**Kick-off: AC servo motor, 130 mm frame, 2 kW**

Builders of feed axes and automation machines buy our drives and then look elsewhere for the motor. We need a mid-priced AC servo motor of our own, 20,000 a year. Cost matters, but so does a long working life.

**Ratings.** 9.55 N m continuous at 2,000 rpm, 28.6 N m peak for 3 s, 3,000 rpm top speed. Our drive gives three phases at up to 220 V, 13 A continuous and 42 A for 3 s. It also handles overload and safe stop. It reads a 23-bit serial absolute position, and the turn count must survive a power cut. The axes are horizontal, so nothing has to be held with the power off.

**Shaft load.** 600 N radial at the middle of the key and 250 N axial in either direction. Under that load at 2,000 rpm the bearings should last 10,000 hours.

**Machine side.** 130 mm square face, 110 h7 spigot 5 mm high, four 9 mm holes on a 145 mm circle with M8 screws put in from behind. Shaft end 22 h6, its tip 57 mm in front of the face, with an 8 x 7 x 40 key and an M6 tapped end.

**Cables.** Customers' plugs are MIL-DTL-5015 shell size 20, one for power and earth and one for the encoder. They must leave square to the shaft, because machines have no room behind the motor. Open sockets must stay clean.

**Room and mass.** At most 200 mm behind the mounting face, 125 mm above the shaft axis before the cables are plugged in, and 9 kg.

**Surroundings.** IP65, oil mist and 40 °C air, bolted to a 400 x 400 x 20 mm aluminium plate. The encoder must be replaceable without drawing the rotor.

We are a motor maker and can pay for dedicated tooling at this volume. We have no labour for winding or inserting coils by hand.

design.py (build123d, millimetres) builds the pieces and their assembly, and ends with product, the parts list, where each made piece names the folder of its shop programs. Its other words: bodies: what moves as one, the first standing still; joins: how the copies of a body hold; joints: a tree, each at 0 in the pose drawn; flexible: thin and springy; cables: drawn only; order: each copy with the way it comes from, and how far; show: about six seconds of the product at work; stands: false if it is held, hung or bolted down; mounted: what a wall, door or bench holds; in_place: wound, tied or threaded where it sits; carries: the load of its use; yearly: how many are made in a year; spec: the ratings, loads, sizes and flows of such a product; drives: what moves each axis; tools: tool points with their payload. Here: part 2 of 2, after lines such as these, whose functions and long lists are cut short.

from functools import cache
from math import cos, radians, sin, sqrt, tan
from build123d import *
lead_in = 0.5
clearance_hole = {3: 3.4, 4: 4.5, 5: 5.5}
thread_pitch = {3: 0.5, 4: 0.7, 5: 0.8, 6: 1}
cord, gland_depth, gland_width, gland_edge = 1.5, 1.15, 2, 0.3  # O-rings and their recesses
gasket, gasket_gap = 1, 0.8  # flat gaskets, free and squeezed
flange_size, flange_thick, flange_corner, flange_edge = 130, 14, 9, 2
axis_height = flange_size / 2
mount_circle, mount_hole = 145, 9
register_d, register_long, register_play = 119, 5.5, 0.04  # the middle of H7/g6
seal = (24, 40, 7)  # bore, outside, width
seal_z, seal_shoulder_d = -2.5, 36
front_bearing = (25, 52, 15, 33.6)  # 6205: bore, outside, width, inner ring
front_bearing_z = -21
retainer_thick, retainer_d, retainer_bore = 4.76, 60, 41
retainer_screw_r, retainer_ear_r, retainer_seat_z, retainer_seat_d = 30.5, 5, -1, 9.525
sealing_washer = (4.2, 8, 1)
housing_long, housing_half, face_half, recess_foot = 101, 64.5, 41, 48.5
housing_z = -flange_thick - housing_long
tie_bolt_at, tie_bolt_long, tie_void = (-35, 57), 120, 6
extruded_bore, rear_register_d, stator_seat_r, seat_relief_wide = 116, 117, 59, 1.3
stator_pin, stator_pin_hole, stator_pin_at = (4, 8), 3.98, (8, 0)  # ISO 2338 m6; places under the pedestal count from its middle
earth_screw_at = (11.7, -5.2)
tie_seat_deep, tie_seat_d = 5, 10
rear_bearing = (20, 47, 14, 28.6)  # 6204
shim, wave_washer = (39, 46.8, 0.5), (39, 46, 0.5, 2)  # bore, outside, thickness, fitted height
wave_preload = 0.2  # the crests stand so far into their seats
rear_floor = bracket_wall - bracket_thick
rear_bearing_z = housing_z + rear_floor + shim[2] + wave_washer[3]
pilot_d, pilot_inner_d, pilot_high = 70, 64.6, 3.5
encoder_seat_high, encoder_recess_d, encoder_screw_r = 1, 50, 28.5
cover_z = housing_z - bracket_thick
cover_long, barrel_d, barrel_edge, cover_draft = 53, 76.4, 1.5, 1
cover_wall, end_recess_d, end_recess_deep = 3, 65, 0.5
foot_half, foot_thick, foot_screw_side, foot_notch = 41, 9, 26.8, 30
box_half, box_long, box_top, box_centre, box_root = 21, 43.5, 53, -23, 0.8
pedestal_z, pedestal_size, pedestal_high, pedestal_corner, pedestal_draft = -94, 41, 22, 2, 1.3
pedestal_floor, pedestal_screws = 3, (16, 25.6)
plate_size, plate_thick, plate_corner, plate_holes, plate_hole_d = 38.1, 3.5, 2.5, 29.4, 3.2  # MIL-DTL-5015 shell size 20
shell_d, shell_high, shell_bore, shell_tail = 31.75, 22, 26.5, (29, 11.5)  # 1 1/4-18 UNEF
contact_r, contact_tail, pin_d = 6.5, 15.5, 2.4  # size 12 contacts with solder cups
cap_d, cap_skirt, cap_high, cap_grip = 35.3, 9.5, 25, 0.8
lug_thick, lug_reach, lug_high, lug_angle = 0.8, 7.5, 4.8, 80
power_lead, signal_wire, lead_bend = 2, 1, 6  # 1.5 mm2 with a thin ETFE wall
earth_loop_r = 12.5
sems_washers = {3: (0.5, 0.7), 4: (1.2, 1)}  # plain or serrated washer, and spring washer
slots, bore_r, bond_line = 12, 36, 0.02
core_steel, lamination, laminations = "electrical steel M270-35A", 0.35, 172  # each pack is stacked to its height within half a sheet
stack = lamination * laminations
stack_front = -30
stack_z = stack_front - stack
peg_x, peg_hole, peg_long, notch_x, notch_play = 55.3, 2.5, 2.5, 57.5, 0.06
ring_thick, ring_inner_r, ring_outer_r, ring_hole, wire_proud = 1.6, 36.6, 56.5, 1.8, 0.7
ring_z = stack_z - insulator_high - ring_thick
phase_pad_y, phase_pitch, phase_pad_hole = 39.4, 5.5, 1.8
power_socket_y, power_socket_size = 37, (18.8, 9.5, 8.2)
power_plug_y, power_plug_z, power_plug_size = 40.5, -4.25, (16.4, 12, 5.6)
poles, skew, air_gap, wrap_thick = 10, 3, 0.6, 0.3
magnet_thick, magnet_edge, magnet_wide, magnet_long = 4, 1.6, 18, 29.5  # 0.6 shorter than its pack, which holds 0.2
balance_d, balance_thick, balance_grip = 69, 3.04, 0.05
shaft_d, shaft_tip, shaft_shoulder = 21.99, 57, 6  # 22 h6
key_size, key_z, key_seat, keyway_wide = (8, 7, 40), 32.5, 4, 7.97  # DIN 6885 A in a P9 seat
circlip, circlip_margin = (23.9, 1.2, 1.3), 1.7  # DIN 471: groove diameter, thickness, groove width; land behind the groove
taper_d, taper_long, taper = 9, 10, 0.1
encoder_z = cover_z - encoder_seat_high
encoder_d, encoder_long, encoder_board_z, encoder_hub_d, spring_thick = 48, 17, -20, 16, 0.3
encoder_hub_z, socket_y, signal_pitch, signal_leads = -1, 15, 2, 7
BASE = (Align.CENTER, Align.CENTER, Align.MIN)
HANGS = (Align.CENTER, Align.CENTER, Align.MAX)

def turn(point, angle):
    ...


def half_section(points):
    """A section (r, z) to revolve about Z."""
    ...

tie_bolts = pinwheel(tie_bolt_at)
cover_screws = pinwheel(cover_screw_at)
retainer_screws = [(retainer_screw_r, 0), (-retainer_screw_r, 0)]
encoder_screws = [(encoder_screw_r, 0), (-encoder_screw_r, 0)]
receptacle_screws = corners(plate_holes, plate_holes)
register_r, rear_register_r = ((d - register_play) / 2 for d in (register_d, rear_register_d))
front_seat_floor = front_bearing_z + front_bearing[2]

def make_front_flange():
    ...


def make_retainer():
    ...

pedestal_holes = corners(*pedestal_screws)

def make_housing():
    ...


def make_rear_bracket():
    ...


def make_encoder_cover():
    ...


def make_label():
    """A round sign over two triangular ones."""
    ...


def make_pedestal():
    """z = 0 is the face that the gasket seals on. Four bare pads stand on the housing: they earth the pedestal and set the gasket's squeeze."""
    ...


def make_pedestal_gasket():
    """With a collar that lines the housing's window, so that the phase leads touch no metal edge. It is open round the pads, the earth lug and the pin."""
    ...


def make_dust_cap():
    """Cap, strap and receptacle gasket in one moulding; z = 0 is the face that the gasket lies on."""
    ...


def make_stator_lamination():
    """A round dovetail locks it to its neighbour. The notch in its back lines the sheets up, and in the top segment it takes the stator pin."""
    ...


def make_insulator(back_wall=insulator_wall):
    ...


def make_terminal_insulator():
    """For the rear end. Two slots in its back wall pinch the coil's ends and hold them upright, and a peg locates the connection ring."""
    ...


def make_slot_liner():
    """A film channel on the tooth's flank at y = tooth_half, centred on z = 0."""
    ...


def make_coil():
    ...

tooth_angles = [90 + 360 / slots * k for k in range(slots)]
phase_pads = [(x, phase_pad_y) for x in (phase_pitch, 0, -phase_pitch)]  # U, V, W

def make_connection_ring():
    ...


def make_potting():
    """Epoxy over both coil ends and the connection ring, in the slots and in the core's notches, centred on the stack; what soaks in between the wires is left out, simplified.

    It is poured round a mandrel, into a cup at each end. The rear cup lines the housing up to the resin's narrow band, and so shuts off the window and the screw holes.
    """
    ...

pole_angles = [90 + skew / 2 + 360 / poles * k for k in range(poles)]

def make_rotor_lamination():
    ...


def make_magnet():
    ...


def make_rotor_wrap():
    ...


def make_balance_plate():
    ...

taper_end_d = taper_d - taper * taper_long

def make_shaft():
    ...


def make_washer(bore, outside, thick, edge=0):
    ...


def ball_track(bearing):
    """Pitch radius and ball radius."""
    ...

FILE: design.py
def make_inner_ring(bearing):
    pitch, ball = ball_track(bearing)
    with BuildPart() as ring:
        add(make_washer(bearing[0], bearing[3], bearing[2], 0.3))
        with Locations((0, 0, bearing[2] / 2)):
            Torus(pitch, ball + 0.02, mode=Mode.SUBTRACT)
    return ring.part


def make_outer_ring(bearing):
    """With both seals, and the row of balls as one ring."""
    (pitch, ball), wide, lip = ball_track(bearing), bearing[2], bearing[3] / 2 + 0.3
    land, outer = 2 * pitch - bearing[3] / 2, bearing[1] / 2
    near = [(outer, 0.3), (outer - 0.3, 0), (land, 0), (land, 0.5), (lip, 0.5), (lip, 1.5), (land, 1.5)]
    with BuildPart() as ring:
        revolve(half_section([*near, *[(r, wide - z) for r, z in reversed(near)]]), Axis.Z)
        with Locations((0, 0, wide / 2)):
            Torus(pitch, ball)
    return ring.part


def make_wave_washer():
    bore, outside, thick, fitted = wave_washer
    rise, waves, steps = (fitted - thick) / 2 + wave_preload, 4, 8
    with BuildPart() as washer:
        for k in range(steps + 1):
            angle = 360 / waves * k / steps
            with BuildSketch(Plane.XZ.rotated((0, 0, angle))):
                with Locations(((bore + outside) / 4, fitted / 2 + rise * cos(radians(waves * angle)))):
                    Rectangle((outside - bore) / 2, thick)
        wave = loft()
        with PolarLocations(0, waves - 1, 360 / waves, 360 - 360 / waves):
            add(wave)
    return washer.part


def make_circlip():
    groove, thick, _ = circlip
    with BuildPart() as clip:
        with BuildSketch():
            with Locations((0, -0.7)):
                Circle(groove / 2 + 2.3)
            with Locations((0, groove / 2 + 1.6)):
                RectangleRounded(11, 4.6, 1.8)
                with GridLocations(6.6, 0, 2, 1):
                    Circle(1, mode=Mode.SUBTRACT)
                Rectangle(2, 8, mode=Mode.SUBTRACT)
            Circle(groove / 2, mode=Mode.SUBTRACT)
        extrude(amount=thick)
    return clip.part


def make_lip_seal():
    lip, outer, wide = seal[0] / 2 - 0.2, seal[1] / 2 + 0.1, seal[2]
    with BuildPart() as ring:
        revolve(half_section([(outer - 0.5, 0), (outer, 0.8), (outer, wide, 0.5), (lip + 0.3, wide), (lip + 0.3, wide - 0.6), (lip + 1.5, wide - 2), (lip, 1.6), (lip + 1, 0.6),
                              (lip + 3, 0.6), (lip + 3, wide - 1.8), (outer - 1.8, wide - 1.8), (outer - 1.8, 0)]), Axis.Z)
    return ring.part


def make_o_ring(bore):
    with BuildPart() as ring:
        Torus((bore + cord) / 2, cord / 2)
    return ring.part


def make_key():
    with BuildPart() as key:
        with BuildSketch():
            SlotOverall(key_size[2], key_size[0])
        extrude(amount=key_size[1])
        chamfer(key.edges().filter_by(Plane.XY), 0.3)
    return key.part


def make_cap_screw(size, long):
    head, socket = {4: (7, 3), 5: (8.5, 4)}[size]
    with BuildPart() as screw:
        revolve(half_section([(0, size), (head / 2 - 0.4, size), (head / 2, size - 0.4), (head / 2, 0), (size / 2, 0), (size / 2, 0.5 - long), (size / 2 - 0.5, -long), (0, -long)]), Axis.Z)
        with BuildSketch(Plane.XY.offset(size)):
            RegularPolygon(socket / 2, 6, major_radius=False)
        extrude(amount=-0.55 * size, mode=Mode.SUBTRACT)
    return screw.part


def make_sems_screw(size, long):
    """Pan head with cross recess and two captive washers; z = 0 is the underside of the lower one."""
    (head, high), (plain, spring) = {3: (5.6, 2.4), 4: (8, 3.1)}[size], sems_washers[size]
    under_head, washer_r, spring_r = plain + spring, head / 2 + 0.2, head / 2 - 0.2
    top, tip = under_head + high, under_head - long
    with BuildPart() as screw:
        revolve(half_section([(0, top), (head / 2, top, 0.6 * high), (head / 2, under_head + 0.2), (spring_r - 0.3, under_head), (spring_r, under_head - 0.15), (spring_r, plain + 0.15),
                              (spring_r - 0.3, plain), (washer_r, plain), (washer_r, 0), (size / 2, 0), (size / 2, tip + 0.4), (size / 2 - 0.4, tip), (0, tip)]), Axis.Z)
        with BuildPart(mode=Mode.SUBTRACT):
            with Locations((0, 0, top)):
                Box(size, 0.25 * size, 0.7 * high, align=HANGS)
                Box(0.25 * size, size, 0.7 * high, align=HANGS)
                Cone(0.2 * size, 0.5 * size, 0.7 * high, align=HANGS, mode=Mode.INTERSECT)
    return screw.part


power_contacts = [turn((contact_r, 0), 90 * k) for k in range(4)]  # earth, U, V, W
signal_contacts = [(0, 0), *[turn((contact_r, 0), 60 * k + 30) for k in range(signal_leads - 1)]]


def make_receptacle(contacts):
    """z = 0 is the underside of the plate."""
    with BuildPart() as receptacle:
        with BuildSketch():
            RectangleRounded(plate_size, plate_size, plate_corner)
            with Locations(*receptacle_screws):
                Circle(plate_hole_d / 2, mode=Mode.SUBTRACT)
        extrude(amount=plate_thick)
        neck, tail, tail_long = shell_d / 2 - 1, shell_tail[0] / 2, shell_tail[1]
        revolve(half_section([(0, -tail_long), (tail - lead_in, -tail_long), (tail, lead_in - tail_long), (tail, 0), (neck, 0), (neck, plate_thick + 3), (shell_d / 2, plate_thick + 4),
                              (shell_d / 2, shell_high - 0.8), (shell_d / 2 - 0.8, shell_high), (shell_bore / 2, shell_high), (shell_bore / 2, plate_thick + 2), (0, plate_thick + 2)]), Axis.Z)
        with Locations((shell_bore / 2, 0, plate_thick)):
            Box(3, 2, shell_high - plate_thick - 1, align=BASE)  # polarising key
        with Locations(*[(x, y, -contact_tail) for x, y in contacts]):
            Cylinder(pin_d / 2, contact_tail + shell_high - 4, align=BASE)
            Cylinder(pin_d / 2 + 0.6, contact_tail, align=BASE)
    return receptacle.part


def socket_body():
    """z = 0 is the rear face of the connection ring."""
    with BuildPart() as body:
        with Locations((0, power_socket_y)):
            Box(*power_socket_size, align=(Align.CENTER, Align.MIN, Align.MAX))
        with Locations(*phase_pads):
            Cylinder(phase_pad_hole / 2 - 0.02, ring_thick + wire_proud, align=BASE)
    return body.part


def make_power_plug(grip=0.02):
    """It goes in along -Y; a groove off its middle keys it."""
    wide, long, thick = power_plug_size
    with BuildPart() as plug:
        with BuildSketch(Plane.XZ.offset(-power_plug_y)):
            with Locations((0, power_plug_z)):
                RectangleRounded(wide + grip, thick + grip, 1)
                with Locations((phase_pitch / 2, -thick / 2)):
                    Rectangle(1.6, 2, mode=Mode.SUBTRACT)
        extrude(amount=-long)
    return plug.part


def make_power_socket():
    with BuildPart() as socket:
        add(socket_body())
        add(make_power_plug(grip=0), mode=Mode.SUBTRACT)
        mouth = socket.faces().sort_by(Axis.Y)[-1]
        chamfer(mouth.inner_wires()[0].edges(), 0.3)
    return socket.part


def make_dowel(d, long):
    with BuildPart() as dowel:
        Cylinder(d / 2, long, align=BASE)
        chamfer(dowel.edges().filter_by(GeomType.CIRCLE), 0.3)
    return dowel.part


def make_earth_lug():
    with BuildPart() as lug:
        with BuildSketch():
            Circle(4)
            Rectangle(lug_reach, 4, align=(Align.MIN, Align.CENTER))
            Circle(4.3 / 2, mode=Mode.SUBTRACT)
        extrude(amount=lug_thick)
        with Locations((lug_reach, 0)):
            Cylinder(2.1, lug_high, align=BASE)
    return lug.part


def make_encoder_spring():
    with BuildPart() as plate:
        with BuildSketch():
            Circle(encoder_d / 2)
            SlotCenterToCenter(2 * encoder_screw_r, 6.6)
            Circle(encoder_hub_d / 2 + 3, mode=Mode.SUBTRACT)
            with Locations(*encoder_screws):
                Circle(clearance_hole[3] / 2, mode=Mode.SUBTRACT)
            for start in (-70, 110):
                SlotArc(Edge.make_circle(encoder_d / 2 - 4, start_angle=start, end_angle=start + 140), 2, mode=Mode.SUBTRACT)
        extrude(amount=-spring_thick)
    return plate.part


def make_encoder_base():
    bore, outer = encoder_hub_d / 2 + 0.05, encoder_d / 2
    with BuildPart() as base:
        revolve(half_section([(bore, -spring_thick), (outer - 6, -spring_thick), (outer - 6, -3), (outer, -3), (outer, -encoder_long), (outer - 4.5, -encoder_long),
                              (outer - 4.5, 4 - encoder_long), (bore, 4 - encoder_long)]), Axis.Z)
        with Locations((0, 0, encoder_board_z)):
            with PolarLocations(outer - 2.3, 3, 30):
                Cylinder(2, -encoder_board_z - encoder_long, align=BASE)
    return base.part


def make_encoder_hub():
    """With the code disc; the bore is a 1:10 taper."""
    outer, web, disc = encoder_hub_d / 2, encoder_hub_z - taper_long - 1, 2 - encoder_long
    with BuildPart() as hub:
        revolve(half_section([(taper_d / 2, encoder_hub_z), (outer, encoder_hub_z), (outer, disc + 1), (18, disc + 1), (18, disc), (outer - 2, disc), (outer - 2, -encoder_long),
                              (clearance_hole[4] / 2, -encoder_long), (clearance_hole[4] / 2, web), ((taper_end_d - taper) / 2, web)]), Axis.Z)
    return hub.part


board_rear = encoder_board_z - 1.6
plug_size = (signal_pitch * signal_leads + 2, 3.2, 7)


def make_encoder_board():
    with BuildPart() as board:
        with Locations((0, 0, encoder_board_z)):
            Cylinder(encoder_d / 2, encoder_board_z - board_rear, align=HANGS)
            Hole(5)
            with Locations((0, -14)):
                Box(7, 7, 1.2, align=BASE)  # read head over the disc
        with Locations((0, 0, board_rear)):
            for place, size in (((-13, -3), (8, 8, 1.4)), ((13, -1), (4, 5, 1.6)), ((11, -10), (4, 5, 1.6)), ((-1, -15), (9, 4, 1.6)), ((-13, 7), (3.2, 2.5, 2)), ((14, 7), (3.2, 2.5, 2))):
                with Locations(place):
                    Box(*size, align=HANGS)
            with Locations((0, socket_y)):
                Box(plug_size[0] + 1.6, plug_size[1] + 1.6, 6, align=HANGS)
                with Locations((0, 0, -1)):
                    Box(*plug_size, align=HANGS, mode=Mode.SUBTRACT)
                    with Locations((0, plug_size[1] / 2)):
                        Box(4, 2, 6, align=HANGS, mode=Mode.SUBTRACT)
    return board.part


def make_encoder_plug():
    with BuildPart() as plug:
        Box(plug_size[0] + 0.02, plug_size[1] + 0.02, plug_size[2], align=HANGS)
        with Locations((0, plug_size[1] / 2)):
            Box(3.8, 1.4, plug_size[2], align=HANGS)  # key
    return plug.part


# ================================================================ places
MOTOR = Plane((0, 0, axis_height), x_dir=(0, 1, 0), z_dir=(1, 0, 0)).location


def on_axis(z, at=(0, 0), angle=0):
    return MOTOR * Pos(*at, z) * Rot(0, 0, angle)


def facing_rear(z, at=(0, 0)):
    return on_axis(z, at) * Rot(0, 180, 0)


pedestal_foot = axis_height + housing_half + gasket_gap
power_seat = Pos(pedestal_z, 0, pedestal_foot + pedestal_high)
signal_seat = Pos(cover_z + box_centre, 0, axis_height + box_top)
pedestal_seat = Pos(pedestal_z, 0, axis_height + housing_half)
earth_seat = pedestal_seat * Pos(earth_screw_at) * Rot(0, 0, lug_angle)
stack_middle = stack_z + stack / 2
row = laminations // 2
magnet_z = (stack / 2 - magnet_long) / 2
plug_z = encoder_z + board_rear - 1

if __name__ == "__main__":
    stator_lamination, rotor_lamination = make_stator_lamination(), make_rotor_lamination()
    insulator, terminal_insulator, liner, coil = make_insulator(), make_terminal_insulator(), make_slot_liner(), make_coil()
    magnet, balance_plate, dust_cap = make_magnet(), make_balance_plate(), make_dust_cap()
    tie_bolt, retainer_screw, washer = make_cap_screw(5, tie_bolt_long), make_cap_screw(4, 25), make_washer(*sealing_washer)
    short_screw, screw, long_screw = make_sems_screw(3, 6), make_sems_screw(3, 10), make_sems_screw(3, 16)
    assembly = Compound(children=[
        on_axis(housing_z) * make_housing(),  # Housing-1
        on_axis(0) * make_front_flange(),  # Front flange-1
        on_axis(housing_z) * make_rear_bracket(),  # Rear bracket-1
        on_axis(cover_z) * make_encoder_cover(),  # Encoder cover-1
        facing_rear(cover_z - cover_long + end_recess_deep) * make_label(),  # Warning label-1
        *[facing_rear(cover_z + tie_seat_deep, at) * tie_bolt for at in tie_bolts],  # Tie bolt
        *[facing_rear(cover_z - foot_thick, at) * long_screw for at in cover_screws],  # Cover screw
        on_axis(-flange_thick - gland_depth / 2) * make_o_ring(2 * register_r),  # Register O-ring-1
        on_axis(housing_z + gland_depth / 2) * make_o_ring(2 * rear_register_r),  # Bracket O-ring-1
        on_axis(cover_z - gland_depth / 2) * make_o_ring(pilot_d),  # Cover O-ring-1
        *[on_axis(stack_z + k * lamination, angle=a) * stator_lamination for a in tooth_angles for k in range(laminations)],  # Stator lamination
        *[on_axis(stack_front, angle=a) * insulator for a in tooth_angles],  # End insulator
        *[on_axis(stack_z, angle=a) * Rot(180, 0, 0) * terminal_insulator for a in tooth_angles],  # Terminal insulator
        *[on_axis(stack_middle, angle=a) * Rot(side, 0, 0) * liner for a in tooth_angles for side in (0, 180)],  # Slot liner
        *[on_axis(stack_middle, angle=a) * coil for a in tooth_angles],  # Stator coil
        on_axis(ring_z) * make_connection_ring(),  # Connection ring-1
        on_axis(ring_z) * make_power_socket(),  # Power socket-1
        on_axis(ring_z) * make_power_plug(),  # Power plug-1
        on_axis(stack_middle) * make_potting(),  # Potting-1
        pedestal_seat * Pos(*stator_pin_at, notch_x + 0.2 - housing_half) * make_dowel(*stator_pin),  # Stator pin-1
        on_axis(0) * make_shaft(),  # Shaft-1
        Pos(key_z, 0, axis_height + shaft_d / 2 - key_seat) * make_key(),  # Key-1
        *[on_axis(z) * balance_plate for z in (stack_front, stack_z - balance_thick)],  # Balance plate
        *[on_axis(stack_front - (k + 1) * lamination) * rotor_lamination for k in range(row)],  # Rotor lamination
        *[facing_rear(stack_middle - k * lamination) * rotor_lamination for k in range(row)],  # Rotor lamination
        *[on_axis(stack_middle) * Rot(0, end, 0) * Rot(0, 0, a) * Pos(0, 0, magnet_z) * magnet for end in (0, 180) for a in pole_angles],  # Rotor magnet
        on_axis(stack_middle) * make_rotor_wrap(),  # Rotor wrap-1
        on_axis(front_bearing_z) * make_inner_ring(front_bearing),  # Front bearing inner ring-1
        on_axis(front_bearing_z) * make_outer_ring(front_bearing),  # Front bearing outer ring-1
        on_axis(front_seat_floor) * make_circlip(),  # Circlip-1
        on_axis(front_bearing_z - retainer_thick) * make_retainer(),  # Bearing retainer-1
        *[on_axis(retainer_seat_z, at) * washer for at in retainer_screws],  # Sealing washer
        *[on_axis(retainer_seat_z + sealing_washer[2], at) * retainer_screw for at in retainer_screws],  # Retainer screw
        on_axis(seal_z) * make_lip_seal(),  # Shaft seal-1
        on_axis(rear_bearing_z) * make_inner_ring(rear_bearing),  # Rear bearing inner ring-1
        on_axis(rear_bearing_z) * make_outer_ring(rear_bearing),  # Rear bearing outer ring-1
        on_axis(housing_z + rear_floor) * make_washer(*shim),  # Shim-1
        on_axis(housing_z + rear_floor + shim[2]) * make_wave_washer(),  # Wave washer-1
        on_axis(encoder_z) * make_encoder_spring(),  # Encoder spring plate-1
        on_axis(encoder_z) * make_encoder_base(),  # Encoder base-1
        on_axis(encoder_z) * make_encoder_board(),  # Encoder board-1
        on_axis(encoder_z) * make_encoder_hub(),  # Encoder hub-1
        facing_rear(encoder_z - encoder_long) * make_cap_screw(4, 16),  # Encoder centre screw-1
        *[facing_rear(encoder_z - spring_thick, at) * short_screw for at in encoder_screws],  # Encoder plate screw
        on_axis(plug_z, (0, socket_y)) * make_encoder_plug(),  # Encoder plug-1
        pedestal_seat * Pos(0, 0, (gasket_gap - gasket) / 2) * make_pedestal_gasket(),  # Pedestal gasket-1
        Pos(pedestal_z, 0, pedestal_foot) * make_pedestal(),  # Power pedestal-1
        *[Pos(pedestal_z + x, y, pedestal_foot + pedestal_floor) * screw for x, y in pedestal_holes],  # Pedestal screw
        earth_seat * make_earth_lug(),  # Earth lug-1
        earth_seat * Pos(0, 0, lug_thick) * make_sems_screw(4, 8),  # Earth screw-1
        *[seat * dust_cap for seat in (power_seat, signal_seat)],  # Dust cap
        power_seat * Pos(0, 0, gasket_gap) * make_receptacle(power_contacts),  # Power receptacle-1
        signal_seat * Pos(0, 0, gasket_gap) * make_receptacle(signal_contacts),  # Encoder receptacle-1
        *[seat * Pos(x, y, gasket_gap + plate_thick) * screw for seat in (power_seat, signal_seat) for x, y in receptacle_screws],  # Receptacle screw
    ])


# ================================================================ product
FRONT, REAR, UP = [1, 0, 0], [-1, 0, 0], [0, 0, 1]


def copies(name, count, first=1):
    return [f"{name}-{k}" for k in range(first, first + count)]


def put(names, way, travel):
    return {"put": [names] if isinstance(names, str) else names, "from": way, "travel": travel}


def outward(angle):
    return [0, cos(radians(angle)), sin(radians(angle))]


def point(x, y, z):
    """A place given like a piece's on the axis, in the product's frame."""
    return [z, x, axis_height + y]


def tooth_stack(tooth):
    return copies("Stator lamination", laminations, tooth * laminations + 1)


def pack(sheets, way):
    """The die dots each sheet with adhesive and stacks it in its choke; the pack leaves it as one."""
    return [{"put": sheets[:1]}, *[put(sheet, way, 3) for sheet in sheets[1:]]]


def segment_steps(tooth):
    angle = tooth_angles[tooth]
    return {"group": f"segment {tooth + 1}", "steps": [
        *pack(tooth_stack(tooth), FRONT), put(f"End insulator-{tooth + 1}", FRONT, 5), put(f"Terminal insulator-{tooth + 1}", REAR, 5),
        put(f"Slot liner-{2 * tooth + 1}", outward(angle + 90), 15), put(f"Slot liner-{2 * tooth + 2}", outward(angle - 90), 15),
        {"put": [f"Stator coil-{tooth + 1}"], "in_place": "wound"}]}


def segment_joins(tooth):
    sheets = tooth_stack(tooth)
    return [*[[a, b, "glue"] for a, b in zip(sheets, sheets[1:])], *[[sheets[k], "Potting-1", "glue"] for k in (0, -1)],
            # heat-conducting epoxy on the whole back; the top segment, which has the pin and shuts the screw holes, goes in dry
            *([["Housing-1", sheets[row], "glue"]] if tooth else []),
            [f"End insulator-{tooth + 1}", sheets[-1], "glue"], [f"Terminal insulator-{tooth + 1}", sheets[0], "glue"],
            *[[film, sheets[row], "glue"] for film in copies("Slot liner", 2, 2 * tooth + 1)],
            [f"Stator coil-{tooth + 1}", "Connection ring-1", "solder"]]  # at both its ends


def sems(size, long, washer="plain"):
    return {"bought": f"pan head screw M{size}x{long} with cross recess, captive spring washer and {washer} washer", "finish": "zinc steel", "material": "steel",
            "threads": [{"male": True, "d": size, "pitch": thread_pitch[size], "from": [0, 0, 0], "to": [0, 0, sum(sems_washers[size]) - long]}]}


def ball_bearing(number, size):
    return {"bought": f"sealed deep groove ball bearing {number}-2RS, {size[0]} x {size[1]} x {size[2]}", "material": "bearing steel 100Cr6", "finish": "steel"}


def lead(d, colour, *way):
    return {"d": d, "finish": f"{colour} plastic", "through": [["frame", list(place), list(heading)] for place, heading in way]}


def cup(seat, contact):
    return seat.position + Vector(*contact, gasket_gap - contact_tail)


def phase_lead(pad, contact, colour):
    """From the plug straight up into the window, and in one S to its cup."""
    end = cup(power_seat, contact)
    start = Vector(point(pad[0], power_plug_y + power_plug_size[1], ring_z + power_plug_z))
    knee = Vector(start.X, start.Y, end.Z - 2.1 * lead_bend)
    chord = (end - knee).normalized()
    return lead(power_lead, colour, (start, UP), (knee, UP), ((knee + end) / 2, chord * 2 * chord.Z - Vector(UP)), (end, UP))


def earth_lead():
    """Out of the open side of its cup and once round the other cups, under the shell. The loop gives 60 to lift the receptacle by, and is the last lead to come taut."""
    middle, barrel = pedestal_seat.position, (earth_seat * Pos(lug_reach, 0, lug_high)).position
    start, high, over_lug = cup(power_seat, power_contacts[0]), lug_high + lead_bend, barrel + Vector(0, -lead_bend, lead_bend)
    loop = [(middle + Vector(*turn((earth_loop_r, 0), angle), z), [*turn((0, 1), angle), rise]) for angle, z, rise in ((90, high - 2.6, 0.2), (135, high - 0.5, 0.1), (180, high, 0), (225, high, 0), (270, high, 0))]
    return lead(power_lead, "green", (start, [0, 1, -0.8]), (start + Vector(-0.4, 8.4, -1.6), [-0.4, 1, 0.2]), *loop, (over_lug, [0, 1, 0]), (barrel, [0, 0, -1]))


def signal_lead(k, contact, colour):
    """Down and up again in the cover's end. The loop gives 70, to draw the cover off and reach the plug."""
    x, z, bend = (k - signal_leads // 2) * signal_pitch, plug_z - plug_size[2], 5
    down, end = [0, 0, -1], cup(signal_seat, contact)
    return lead(signal_wire, colour, (point(x, socket_y, z), REAR), (point(x, socket_y - bend, z - bend), down), (point(x, -socket_y, z - bend), down),
                (point(x, -socket_y - bend, z - 2 * bend), REAR), (point(x, -socket_y, z - 3 * bend), UP), (point(x, socket_y - bend, z - 3 * bend), UP),
                (point(x, socket_y + 2 * bend, z - 1.4 * bend), [1, 0, 0.7]), (end, UP))


rotor_sheets = copies("Rotor lamination", laminations)
magnets = copies("Rotor magnet", 2 * poles)
encoder = "23-bit optical multi-turn absolute encoder, 48 mm, taper bore 9, 5 V 0.1 A"
black = "#1c1c1e paint"
rated_torque, peak_torque, top_speed = 9.55, 28.6, 3000  # N m, N m, rpm

product = {
    "name": "AC servo motor, 130 mm frame, 2 kW",
    "yearly": 20000,
    "pieces": {
        "Housing": {"folder": "housing", "material": "aluminium 6063-T6", "finish": black},
        "Front flange": {"folder": "front_flange", "material": "aluminium A380", "finish": black},
        "Rear bracket": {"folder": "rear_bracket", "material": "aluminium A380", "finish": black},
        "Encoder cover": {"folder": "encoder_cover", "material": "aluminium A380", "finish": black},
        "Power pedestal": {"folder": "power_pedestal", "material": "aluminium A380", "finish": black},
        "Shaft": {"folder": "shaft", "material": "steel C45", "finish": "steel"},
        "Stator lamination": {"folder": "stator_lamination", "material": core_steel, "finish": "steel"},
        "Rotor lamination": {"folder": "rotor_lamination", "material": core_steel, "finish": "steel"},
        "End insulator": {"folder": "end_insulator", "material": "PBT-GF30 V0", "finish": "#e8e4d8 plastic"},
        "Terminal insulator": {"folder": "terminal_insulator", "material": "PBT-GF30 V0", "finish": "#e8e4d8 plastic"},
        "Slot liner": {"folder": "slot_liner", "material": "PET", "finish": "white plastic"},
        "Stator coil": {"folder": "stator_coil", "material": "copper", "finish": "copper", "flexible": True},  # soft enamelled wire
        "Connection ring": {"folder": "connection_ring", "material": "FR4", "finish": "green plastic"},
        "Balance plate": {"folder": "balance_plate", "material": "stainless steel 304", "finish": "stainless steel"},
        "Bearing retainer": {"folder": "bearing_retainer", "material": "mild steel S235", "finish": "zinc steel"},
        "Pedestal gasket": {"folder": "pedestal_gasket", "material": "rubber NBR", "finish": "black rubber"},
        "Dust cap": {"folder": "dust_cap", "material": "rubber NBR", "finish": "black rubber"},
        "Warning label": {"folder": "warning_label", "material": "PET", "finish": "white plastic"},
        "Potting": {"bought": "two-part epoxy potting resin, class F", "material": "epoxy resin", "finish": "#cfc8bb plastic", "grams": 110},
        "Rotor magnet": {"bought": f"NdFeB N38UH loaf magnet {magnet_long} x {magnet_wide} x {magnet_thick}, nickel plated", "material": "NdFeB", "finish": "nickel", "grams": 13},
        "Rotor wrap": {"bought": "resin-impregnated glass banding tape", "material": "glass fibre tape", "finish": "#b9a66b plastic", "grams": 23},
        "Front bearing inner ring": {**ball_bearing(6205, front_bearing), "grams": 38},
        "Front bearing outer ring": {**ball_bearing(6205, front_bearing), "grams": 90},
        "Rear bearing inner ring": {**ball_bearing(6204, rear_bearing), "grams": 30},
        "Rear bearing outer ring": {**ball_bearing(6204, rear_bearing), "grams": 76},
        "Circlip": {"bought": "circlip DIN 471 25 x 1.2", "material": "spring steel", "finish": "blackened steel", "flexible": True},
        "Wave washer": {"bought": "wave spring washer 39 x 46 x 0.5, four waves, free height 3, 150 N at 2", "material": "spring steel", "finish": "blackened steel", "flexible": True},
        "Shim": {"bought": "shim ring 39 x 46.8 x 0.5", "material": "steel", "finish": "steel"},
        "Shaft seal": {"bought": "rotary shaft seal TC 24 x 40 x 7", "material": "rubber NBR", "finish": "black rubber"},
        "Register O-ring": {"bought": f"ORING {register_d - 1}x{cord}"},  # both are drawn as they lie on their registers, stretched by 0.8%
        "Bracket O-ring": {"bought": f"ORING {rear_register_d - 1}x{cord}"},
        "Cover O-ring": {"bought": f"ORING {pilot_d}x{cord}"},
        "Stator pin": {"bought": "ISO2338 {}x{}".format(*stator_pin)},
        "Key": {"bought": "parallel key DIN 6885 A 8 x 7 x 40", "material": "steel C45", "finish": "steel"},
        "Tie bolt": {"bought": f"ISO4762 M5x{tie_bolt_long}", "finish": "zinc steel"},
        "Retainer screw": {"bought": "ISO4762 M4x25", "finish": "zinc steel"},
        "Encoder centre screw": {"bought": "ISO4762 M4x16"},
        "Sealing washer": {"bought": "copper sealing washer DIN 7603 A 4 x 8 x 1", "material": "copper", "finish": "copper"},
        "Cover screw": sems(3, 16),
        "Pedestal screw": sems(3, 10),
        "Receptacle screw": sems(3, 10),
        "Encoder plate screw": sems(3, 6),
        "Earth screw": sems(4, 8, "serrated"),
        "Earth lug": {"bought": "ring terminal M4, 1.5 mm2, angled", "material": "copper", "finish": "tin"},
        "Power receptacle": {"bought": "sealed box receptacle JL04V-2E20-4PE (MS3102 size 20-4), 3 contacts and an earth contact that is bonded to the shell, 250 V 23 A",
                             "material": "aluminium", "finish": "#2a2b2d paint", "grams": 42},
        "Power socket": {"bought": "keyed right-angle board socket, 3 poles, 5.5 mm pitch, 600 V 20 A", "material": "PA6-GF30 V0", "finish": "white plastic", "grams": 2.5},
        "Power plug": {"bought": "keyed wire-to-board plug, 3 poles, 5.5 mm pitch, 600 V 20 A", "material": "PA6-GF30 V0", "finish": "white plastic", "grams": 2},
        "Encoder receptacle": {"bought": "sealed box receptacle MS3102R20-15P, 7 contacts", "material": "aluminium", "finish": "#2a2b2d paint", "grams": 40},
        "Encoder base": {"bought": encoder, "material": "aluminium", "finish": "aluminium", "grams": 52},
        "Encoder hub": {"bought": encoder, "material": "brass", "finish": "brass", "grams": 21},
        "Encoder board": {"bought": encoder, "material": "FR4", "finish": "green plastic", "grams": 8},
        "Encoder spring plate": {"bought": encoder, "material": "stainless spring steel 301", "finish": "stainless steel", "grams": 3},
        "Encoder plug": {"bought": "keyed wire-to-board plug, 7 poles, 2 mm pitch", "material": "PA6", "finish": "white plastic", "grams": 0.5},
    },
    "bodies": {
        "frame": ["Housing-1"],
        "rotor": ["Shaft-1", "Key-1", *copies("Balance plate", 2), *rotor_sheets, *magnets, "Rotor wrap-1", "Front bearing inner ring-1", "Rear bearing inner ring-1",
                  "Circlip-1", "Encoder hub-1", "Encoder centre screw-1"],
    },
    "joins": [
        # the segments lock into a ring by their dovetails, and the ring is shrunk into the housing, as the sizes have it
        *[join for tooth in range(slots) for join in segment_joins(tooth)],
        ["Potting-1", "Housing-1", "glue"], ["Stator pin-1", "Housing-1", "press"], ["Power socket-1", "Connection ring-1", "solder"],
        *[[plate, "Shaft-1", "press"] for plate in copies("Balance plate", 2)],
        ["Balance plate-1", rotor_sheets[0], "glue"], ["Balance plate-2", rotor_sheets[-1], "glue"],
        *[[a, b, "glue"] for a, b in zip(rotor_sheets, rotor_sheets[1:])],
        *[[rotor_sheets[k], "Shaft-1", "glue"] for k in (0, -1)],
        *[[copy, rotor_sheets[row // 2 if k < poles else -1 - row // 2], "glue"] for k, copy in enumerate(magnets)],
        ["Rotor wrap-1", magnets[0], "glue"],  # it is cured onto all twenty
        ["Front bearing inner ring-1", "Shaft-1", "press"], ["Rear bearing inner ring-1", "Shaft-1", "press"], ["Key-1", "Shaft-1", "press"],
        ["Circlip-1", "Shaft-1", "snap"], ["Shaft seal-1", "Front flange-1", "press"],
        ["Encoder plug-1", "Encoder board-1", "press"], ["Power plug-1", "Power socket-1", "press"],  # both plugs have a friction latch
        ["Warning label-1", "Encoder cover-1", "glue"],
        # threadlocker on the screws that have no spring washer
        ["Encoder centre screw-1", "Shaft-1", "glue"], *[[screw, "Bearing retainer-1", "glue"] for screw in copies("Retainer screw", 2)],
        *[[bolt, "Front flange-1", "glue"] for bolt in copies("Tie bolt", 4)],
    ],
    "joints": [{"name": "shaft", "type": "hinge", "on": "frame", "moves": "rotor", "at": [0, 0, axis_height], "axis": FRONT}],
    "drives": [{"joint": "shaft", "by": ["Stator coil-1", "Rotor magnet-1"], "rated": rated_torque, "peak": peak_torque, "speed": 6 * top_speed, "brake": False}],
    "tools": [{"on": "Shaft-1", "at": [key_z, 0, axis_height], "payload_kg": 60}],
    "carries": [{"on": ["Shaft-1"], "newtons": 600}],

    # Power: three phases from the servo drive, 220 V, 11.3 A rated and 37 A peak for 3 s; power receptacle, three 1.5 mm2 leads, keyed plug, socket, connection ring, twelve coils in star.
    #   With 112 turns a phase and the magnets at 90 C, 11.3 A gives 9.6 N m at the shaft and 37 A, as the teeth saturate, 28.7 N m; back EMF is 162 V at 3000 rpm.
    # Earth: the receptacle's earth contact, which is bonded to its shell; 1.5 mm2 lead, lug and screw of its own on bare housing metal.
    #   The pedestal is screwed onto bare housing metal by four bare pads, and the brackets lie on it with bare faces and registers.
    # Encoder: 5 V 0.1 A and 0 V, data pair, 3.6 V battery pair and screen from the drive; encoder receptacle, seven leads, keyed plug, encoder board.
    # There is no brake or fan. Fuse, overload cut-out and stop circuit (safe torque off) are in the drive.
    "cables": [
        *[phase_lead(*ends) for ends in zip(phase_pads, power_contacts[1:], ("red", "white", "blue"))],
        earth_lead(),
        *[signal_lead(k, contact, colour) for k, (contact, colour) in enumerate(zip(sorted(signal_contacts, key=lambda c: round(c[1], 3)), ("red", "black", "blue", "purple", "brown", "orange", "grey")))],
    ],
    "order": [
        *[segment_steps(tooth) for tooth in range(slots)],
        {"group": "ring", "steps": [{"put": ["Connection ring-1"]}, put("Power socket-1", REAR, 5)]},
        {"group": "stator", "steps": [{"put": ["@segment 1"]}, *[put(f"@segment {k}", FRONT, 90) for k in range(2, slots + 1)], put("@ring", REAR, 6)]},
        # the retainer goes onto its pegs in plain sight, before the shaft is there
        {"group": "front end", "steps": [
            {"put": ["Front flange-1"]}, put(["Front bearing inner ring-1", "Front bearing outer ring-1"], REAR, 25), put("Bearing retainer-1", REAR, 10),
            put(copies("Sealing washer", 2), FRONT, 10), put(copies("Retainer screw", 2), FRONT, 35), put("Register O-ring-1", REAR, 15)]},
        {"group": "front pack", "steps": pack(rotor_sheets[:row], REAR)}, {"group": "rear pack", "steps": pack(rotor_sheets[row:], REAR)},
        {"group": "rotor", "steps": [
            {"put": ["Shaft-1"]}, put("Balance plate-1", REAR, 115), put("@front pack", REAR, 113), put("@rear pack", REAR, 83), put("Balance plate-2", REAR, 55),
            *[put(copy, outward(pole_angles[k] if k < poles else 180 - pole_angles[k - poles]), 6) for k, copy in enumerate(magnets)],
            {"put": ["Rotor wrap-1"], "in_place": "wound"},
            put(["Rear bearing inner ring-1", "Rear bearing outer ring-1"], REAR, 40),
            put("@front end", FRONT, 85), put("Circlip-1", FRONT, 70)]},  # the press's sleeve and the pliers reach the inner ring through the seal's seat
        {"group": "rear end", "steps": [{"put": ["Rear bracket-1"]}, put("Bracket O-ring-1", FRONT, 15), put("Shim-1", FRONT, 25), put("Wave washer-1", FRONT, 25)]},
        {"group": "cover", "steps": [{"put": ["Encoder cover-1"]}, put("Encoder receptacle-1", UP, 20), put(copies("Receptacle screw", 4, 5), UP, 30)]},
        {"put": ["Housing-1"]}, put("Stator pin-1", UP, 10), put("@stator", FRONT, 100),  # the housing is at 150 C, and the pin clocks the socket under the window
        {"put": ["Potting-1"], "in_place": "poured"},
        put("Pedestal gasket-1", UP, 12), put("Power pedestal-1", UP, 15), put(copies("Pedestal screw", 4), UP, 35),
        # receptacle, leads, lug and plug come as one harness; a finger pushes the plug home from the housing's open rear end
        put("Earth lug-1", UP, 30), put("Earth screw-1", UP, 35), put("Power plug-1", UP, 50), put("Power receptacle-1", UP, 20), put(copies("Receptacle screw", 4), UP, 30),
        put("@rotor", FRONT, 130), put("@rear end", REAR, 40), put(copies("Tie bolt", 4), REAR, 125), put("Shaft seal-1", FRONT, 65),
        put(["Encoder spring plate-1", "Encoder base-1", "Encoder board-1", "Encoder hub-1"], REAR, 20), put("Encoder centre screw-1", REAR, 25),
        put(copies("Encoder plate screw", 2), REAR, 35), put("Encoder plug-1", REAR, 10),
        put("Cover O-ring-1", REAR, 35), put("@cover", REAR, 40), put(copies("Cover screw", 4), REAR, 60),
        # each cap's gasket goes on with its receptacle while the cap hangs open, and the cap is closed last; here that is one step
        {"put": copies("Dust cap", 2), "in_place": "opened"},
        put("Key-1", UP, 10), put("Warning label-1", REAR, 5),
    ],
    "show": [{"move": {"shaft": 90}, "seconds": 0.8}, {"move": {"shaft": -90}, "seconds": 1.2}, {"move": {"shaft": 180}, "seconds": 1},
             {"move": {"shaft": 1440}, "seconds": 3, "steady": True}],
    "stands": False,
    "mounted": ["Front flange-1"],
    "spec": {
        "size": [shaft_tip - cover_z + cover_long, flange_size, pedestal_foot + pedestal_high + cap_high],
        "grams": 8000,
        "mates": [["Front flange-1", f"PCD {mount_circle}"], ["Shaft-1", "M6"]],
        "volts": 220, "watts": 2000, "ip": 65,
        "loads": [{"on": "Shaft-1", "newtons": 600, "way": [0, 0, -1], "at": [key_z, 0, axis_height]}, {"on": "Shaft-1", "newtons": 250, "way": REAR, "at": [shaft_tip, 0, axis_height]},
                  {"joint": "shaft", "newton_metres": peak_torque}],
    },
}
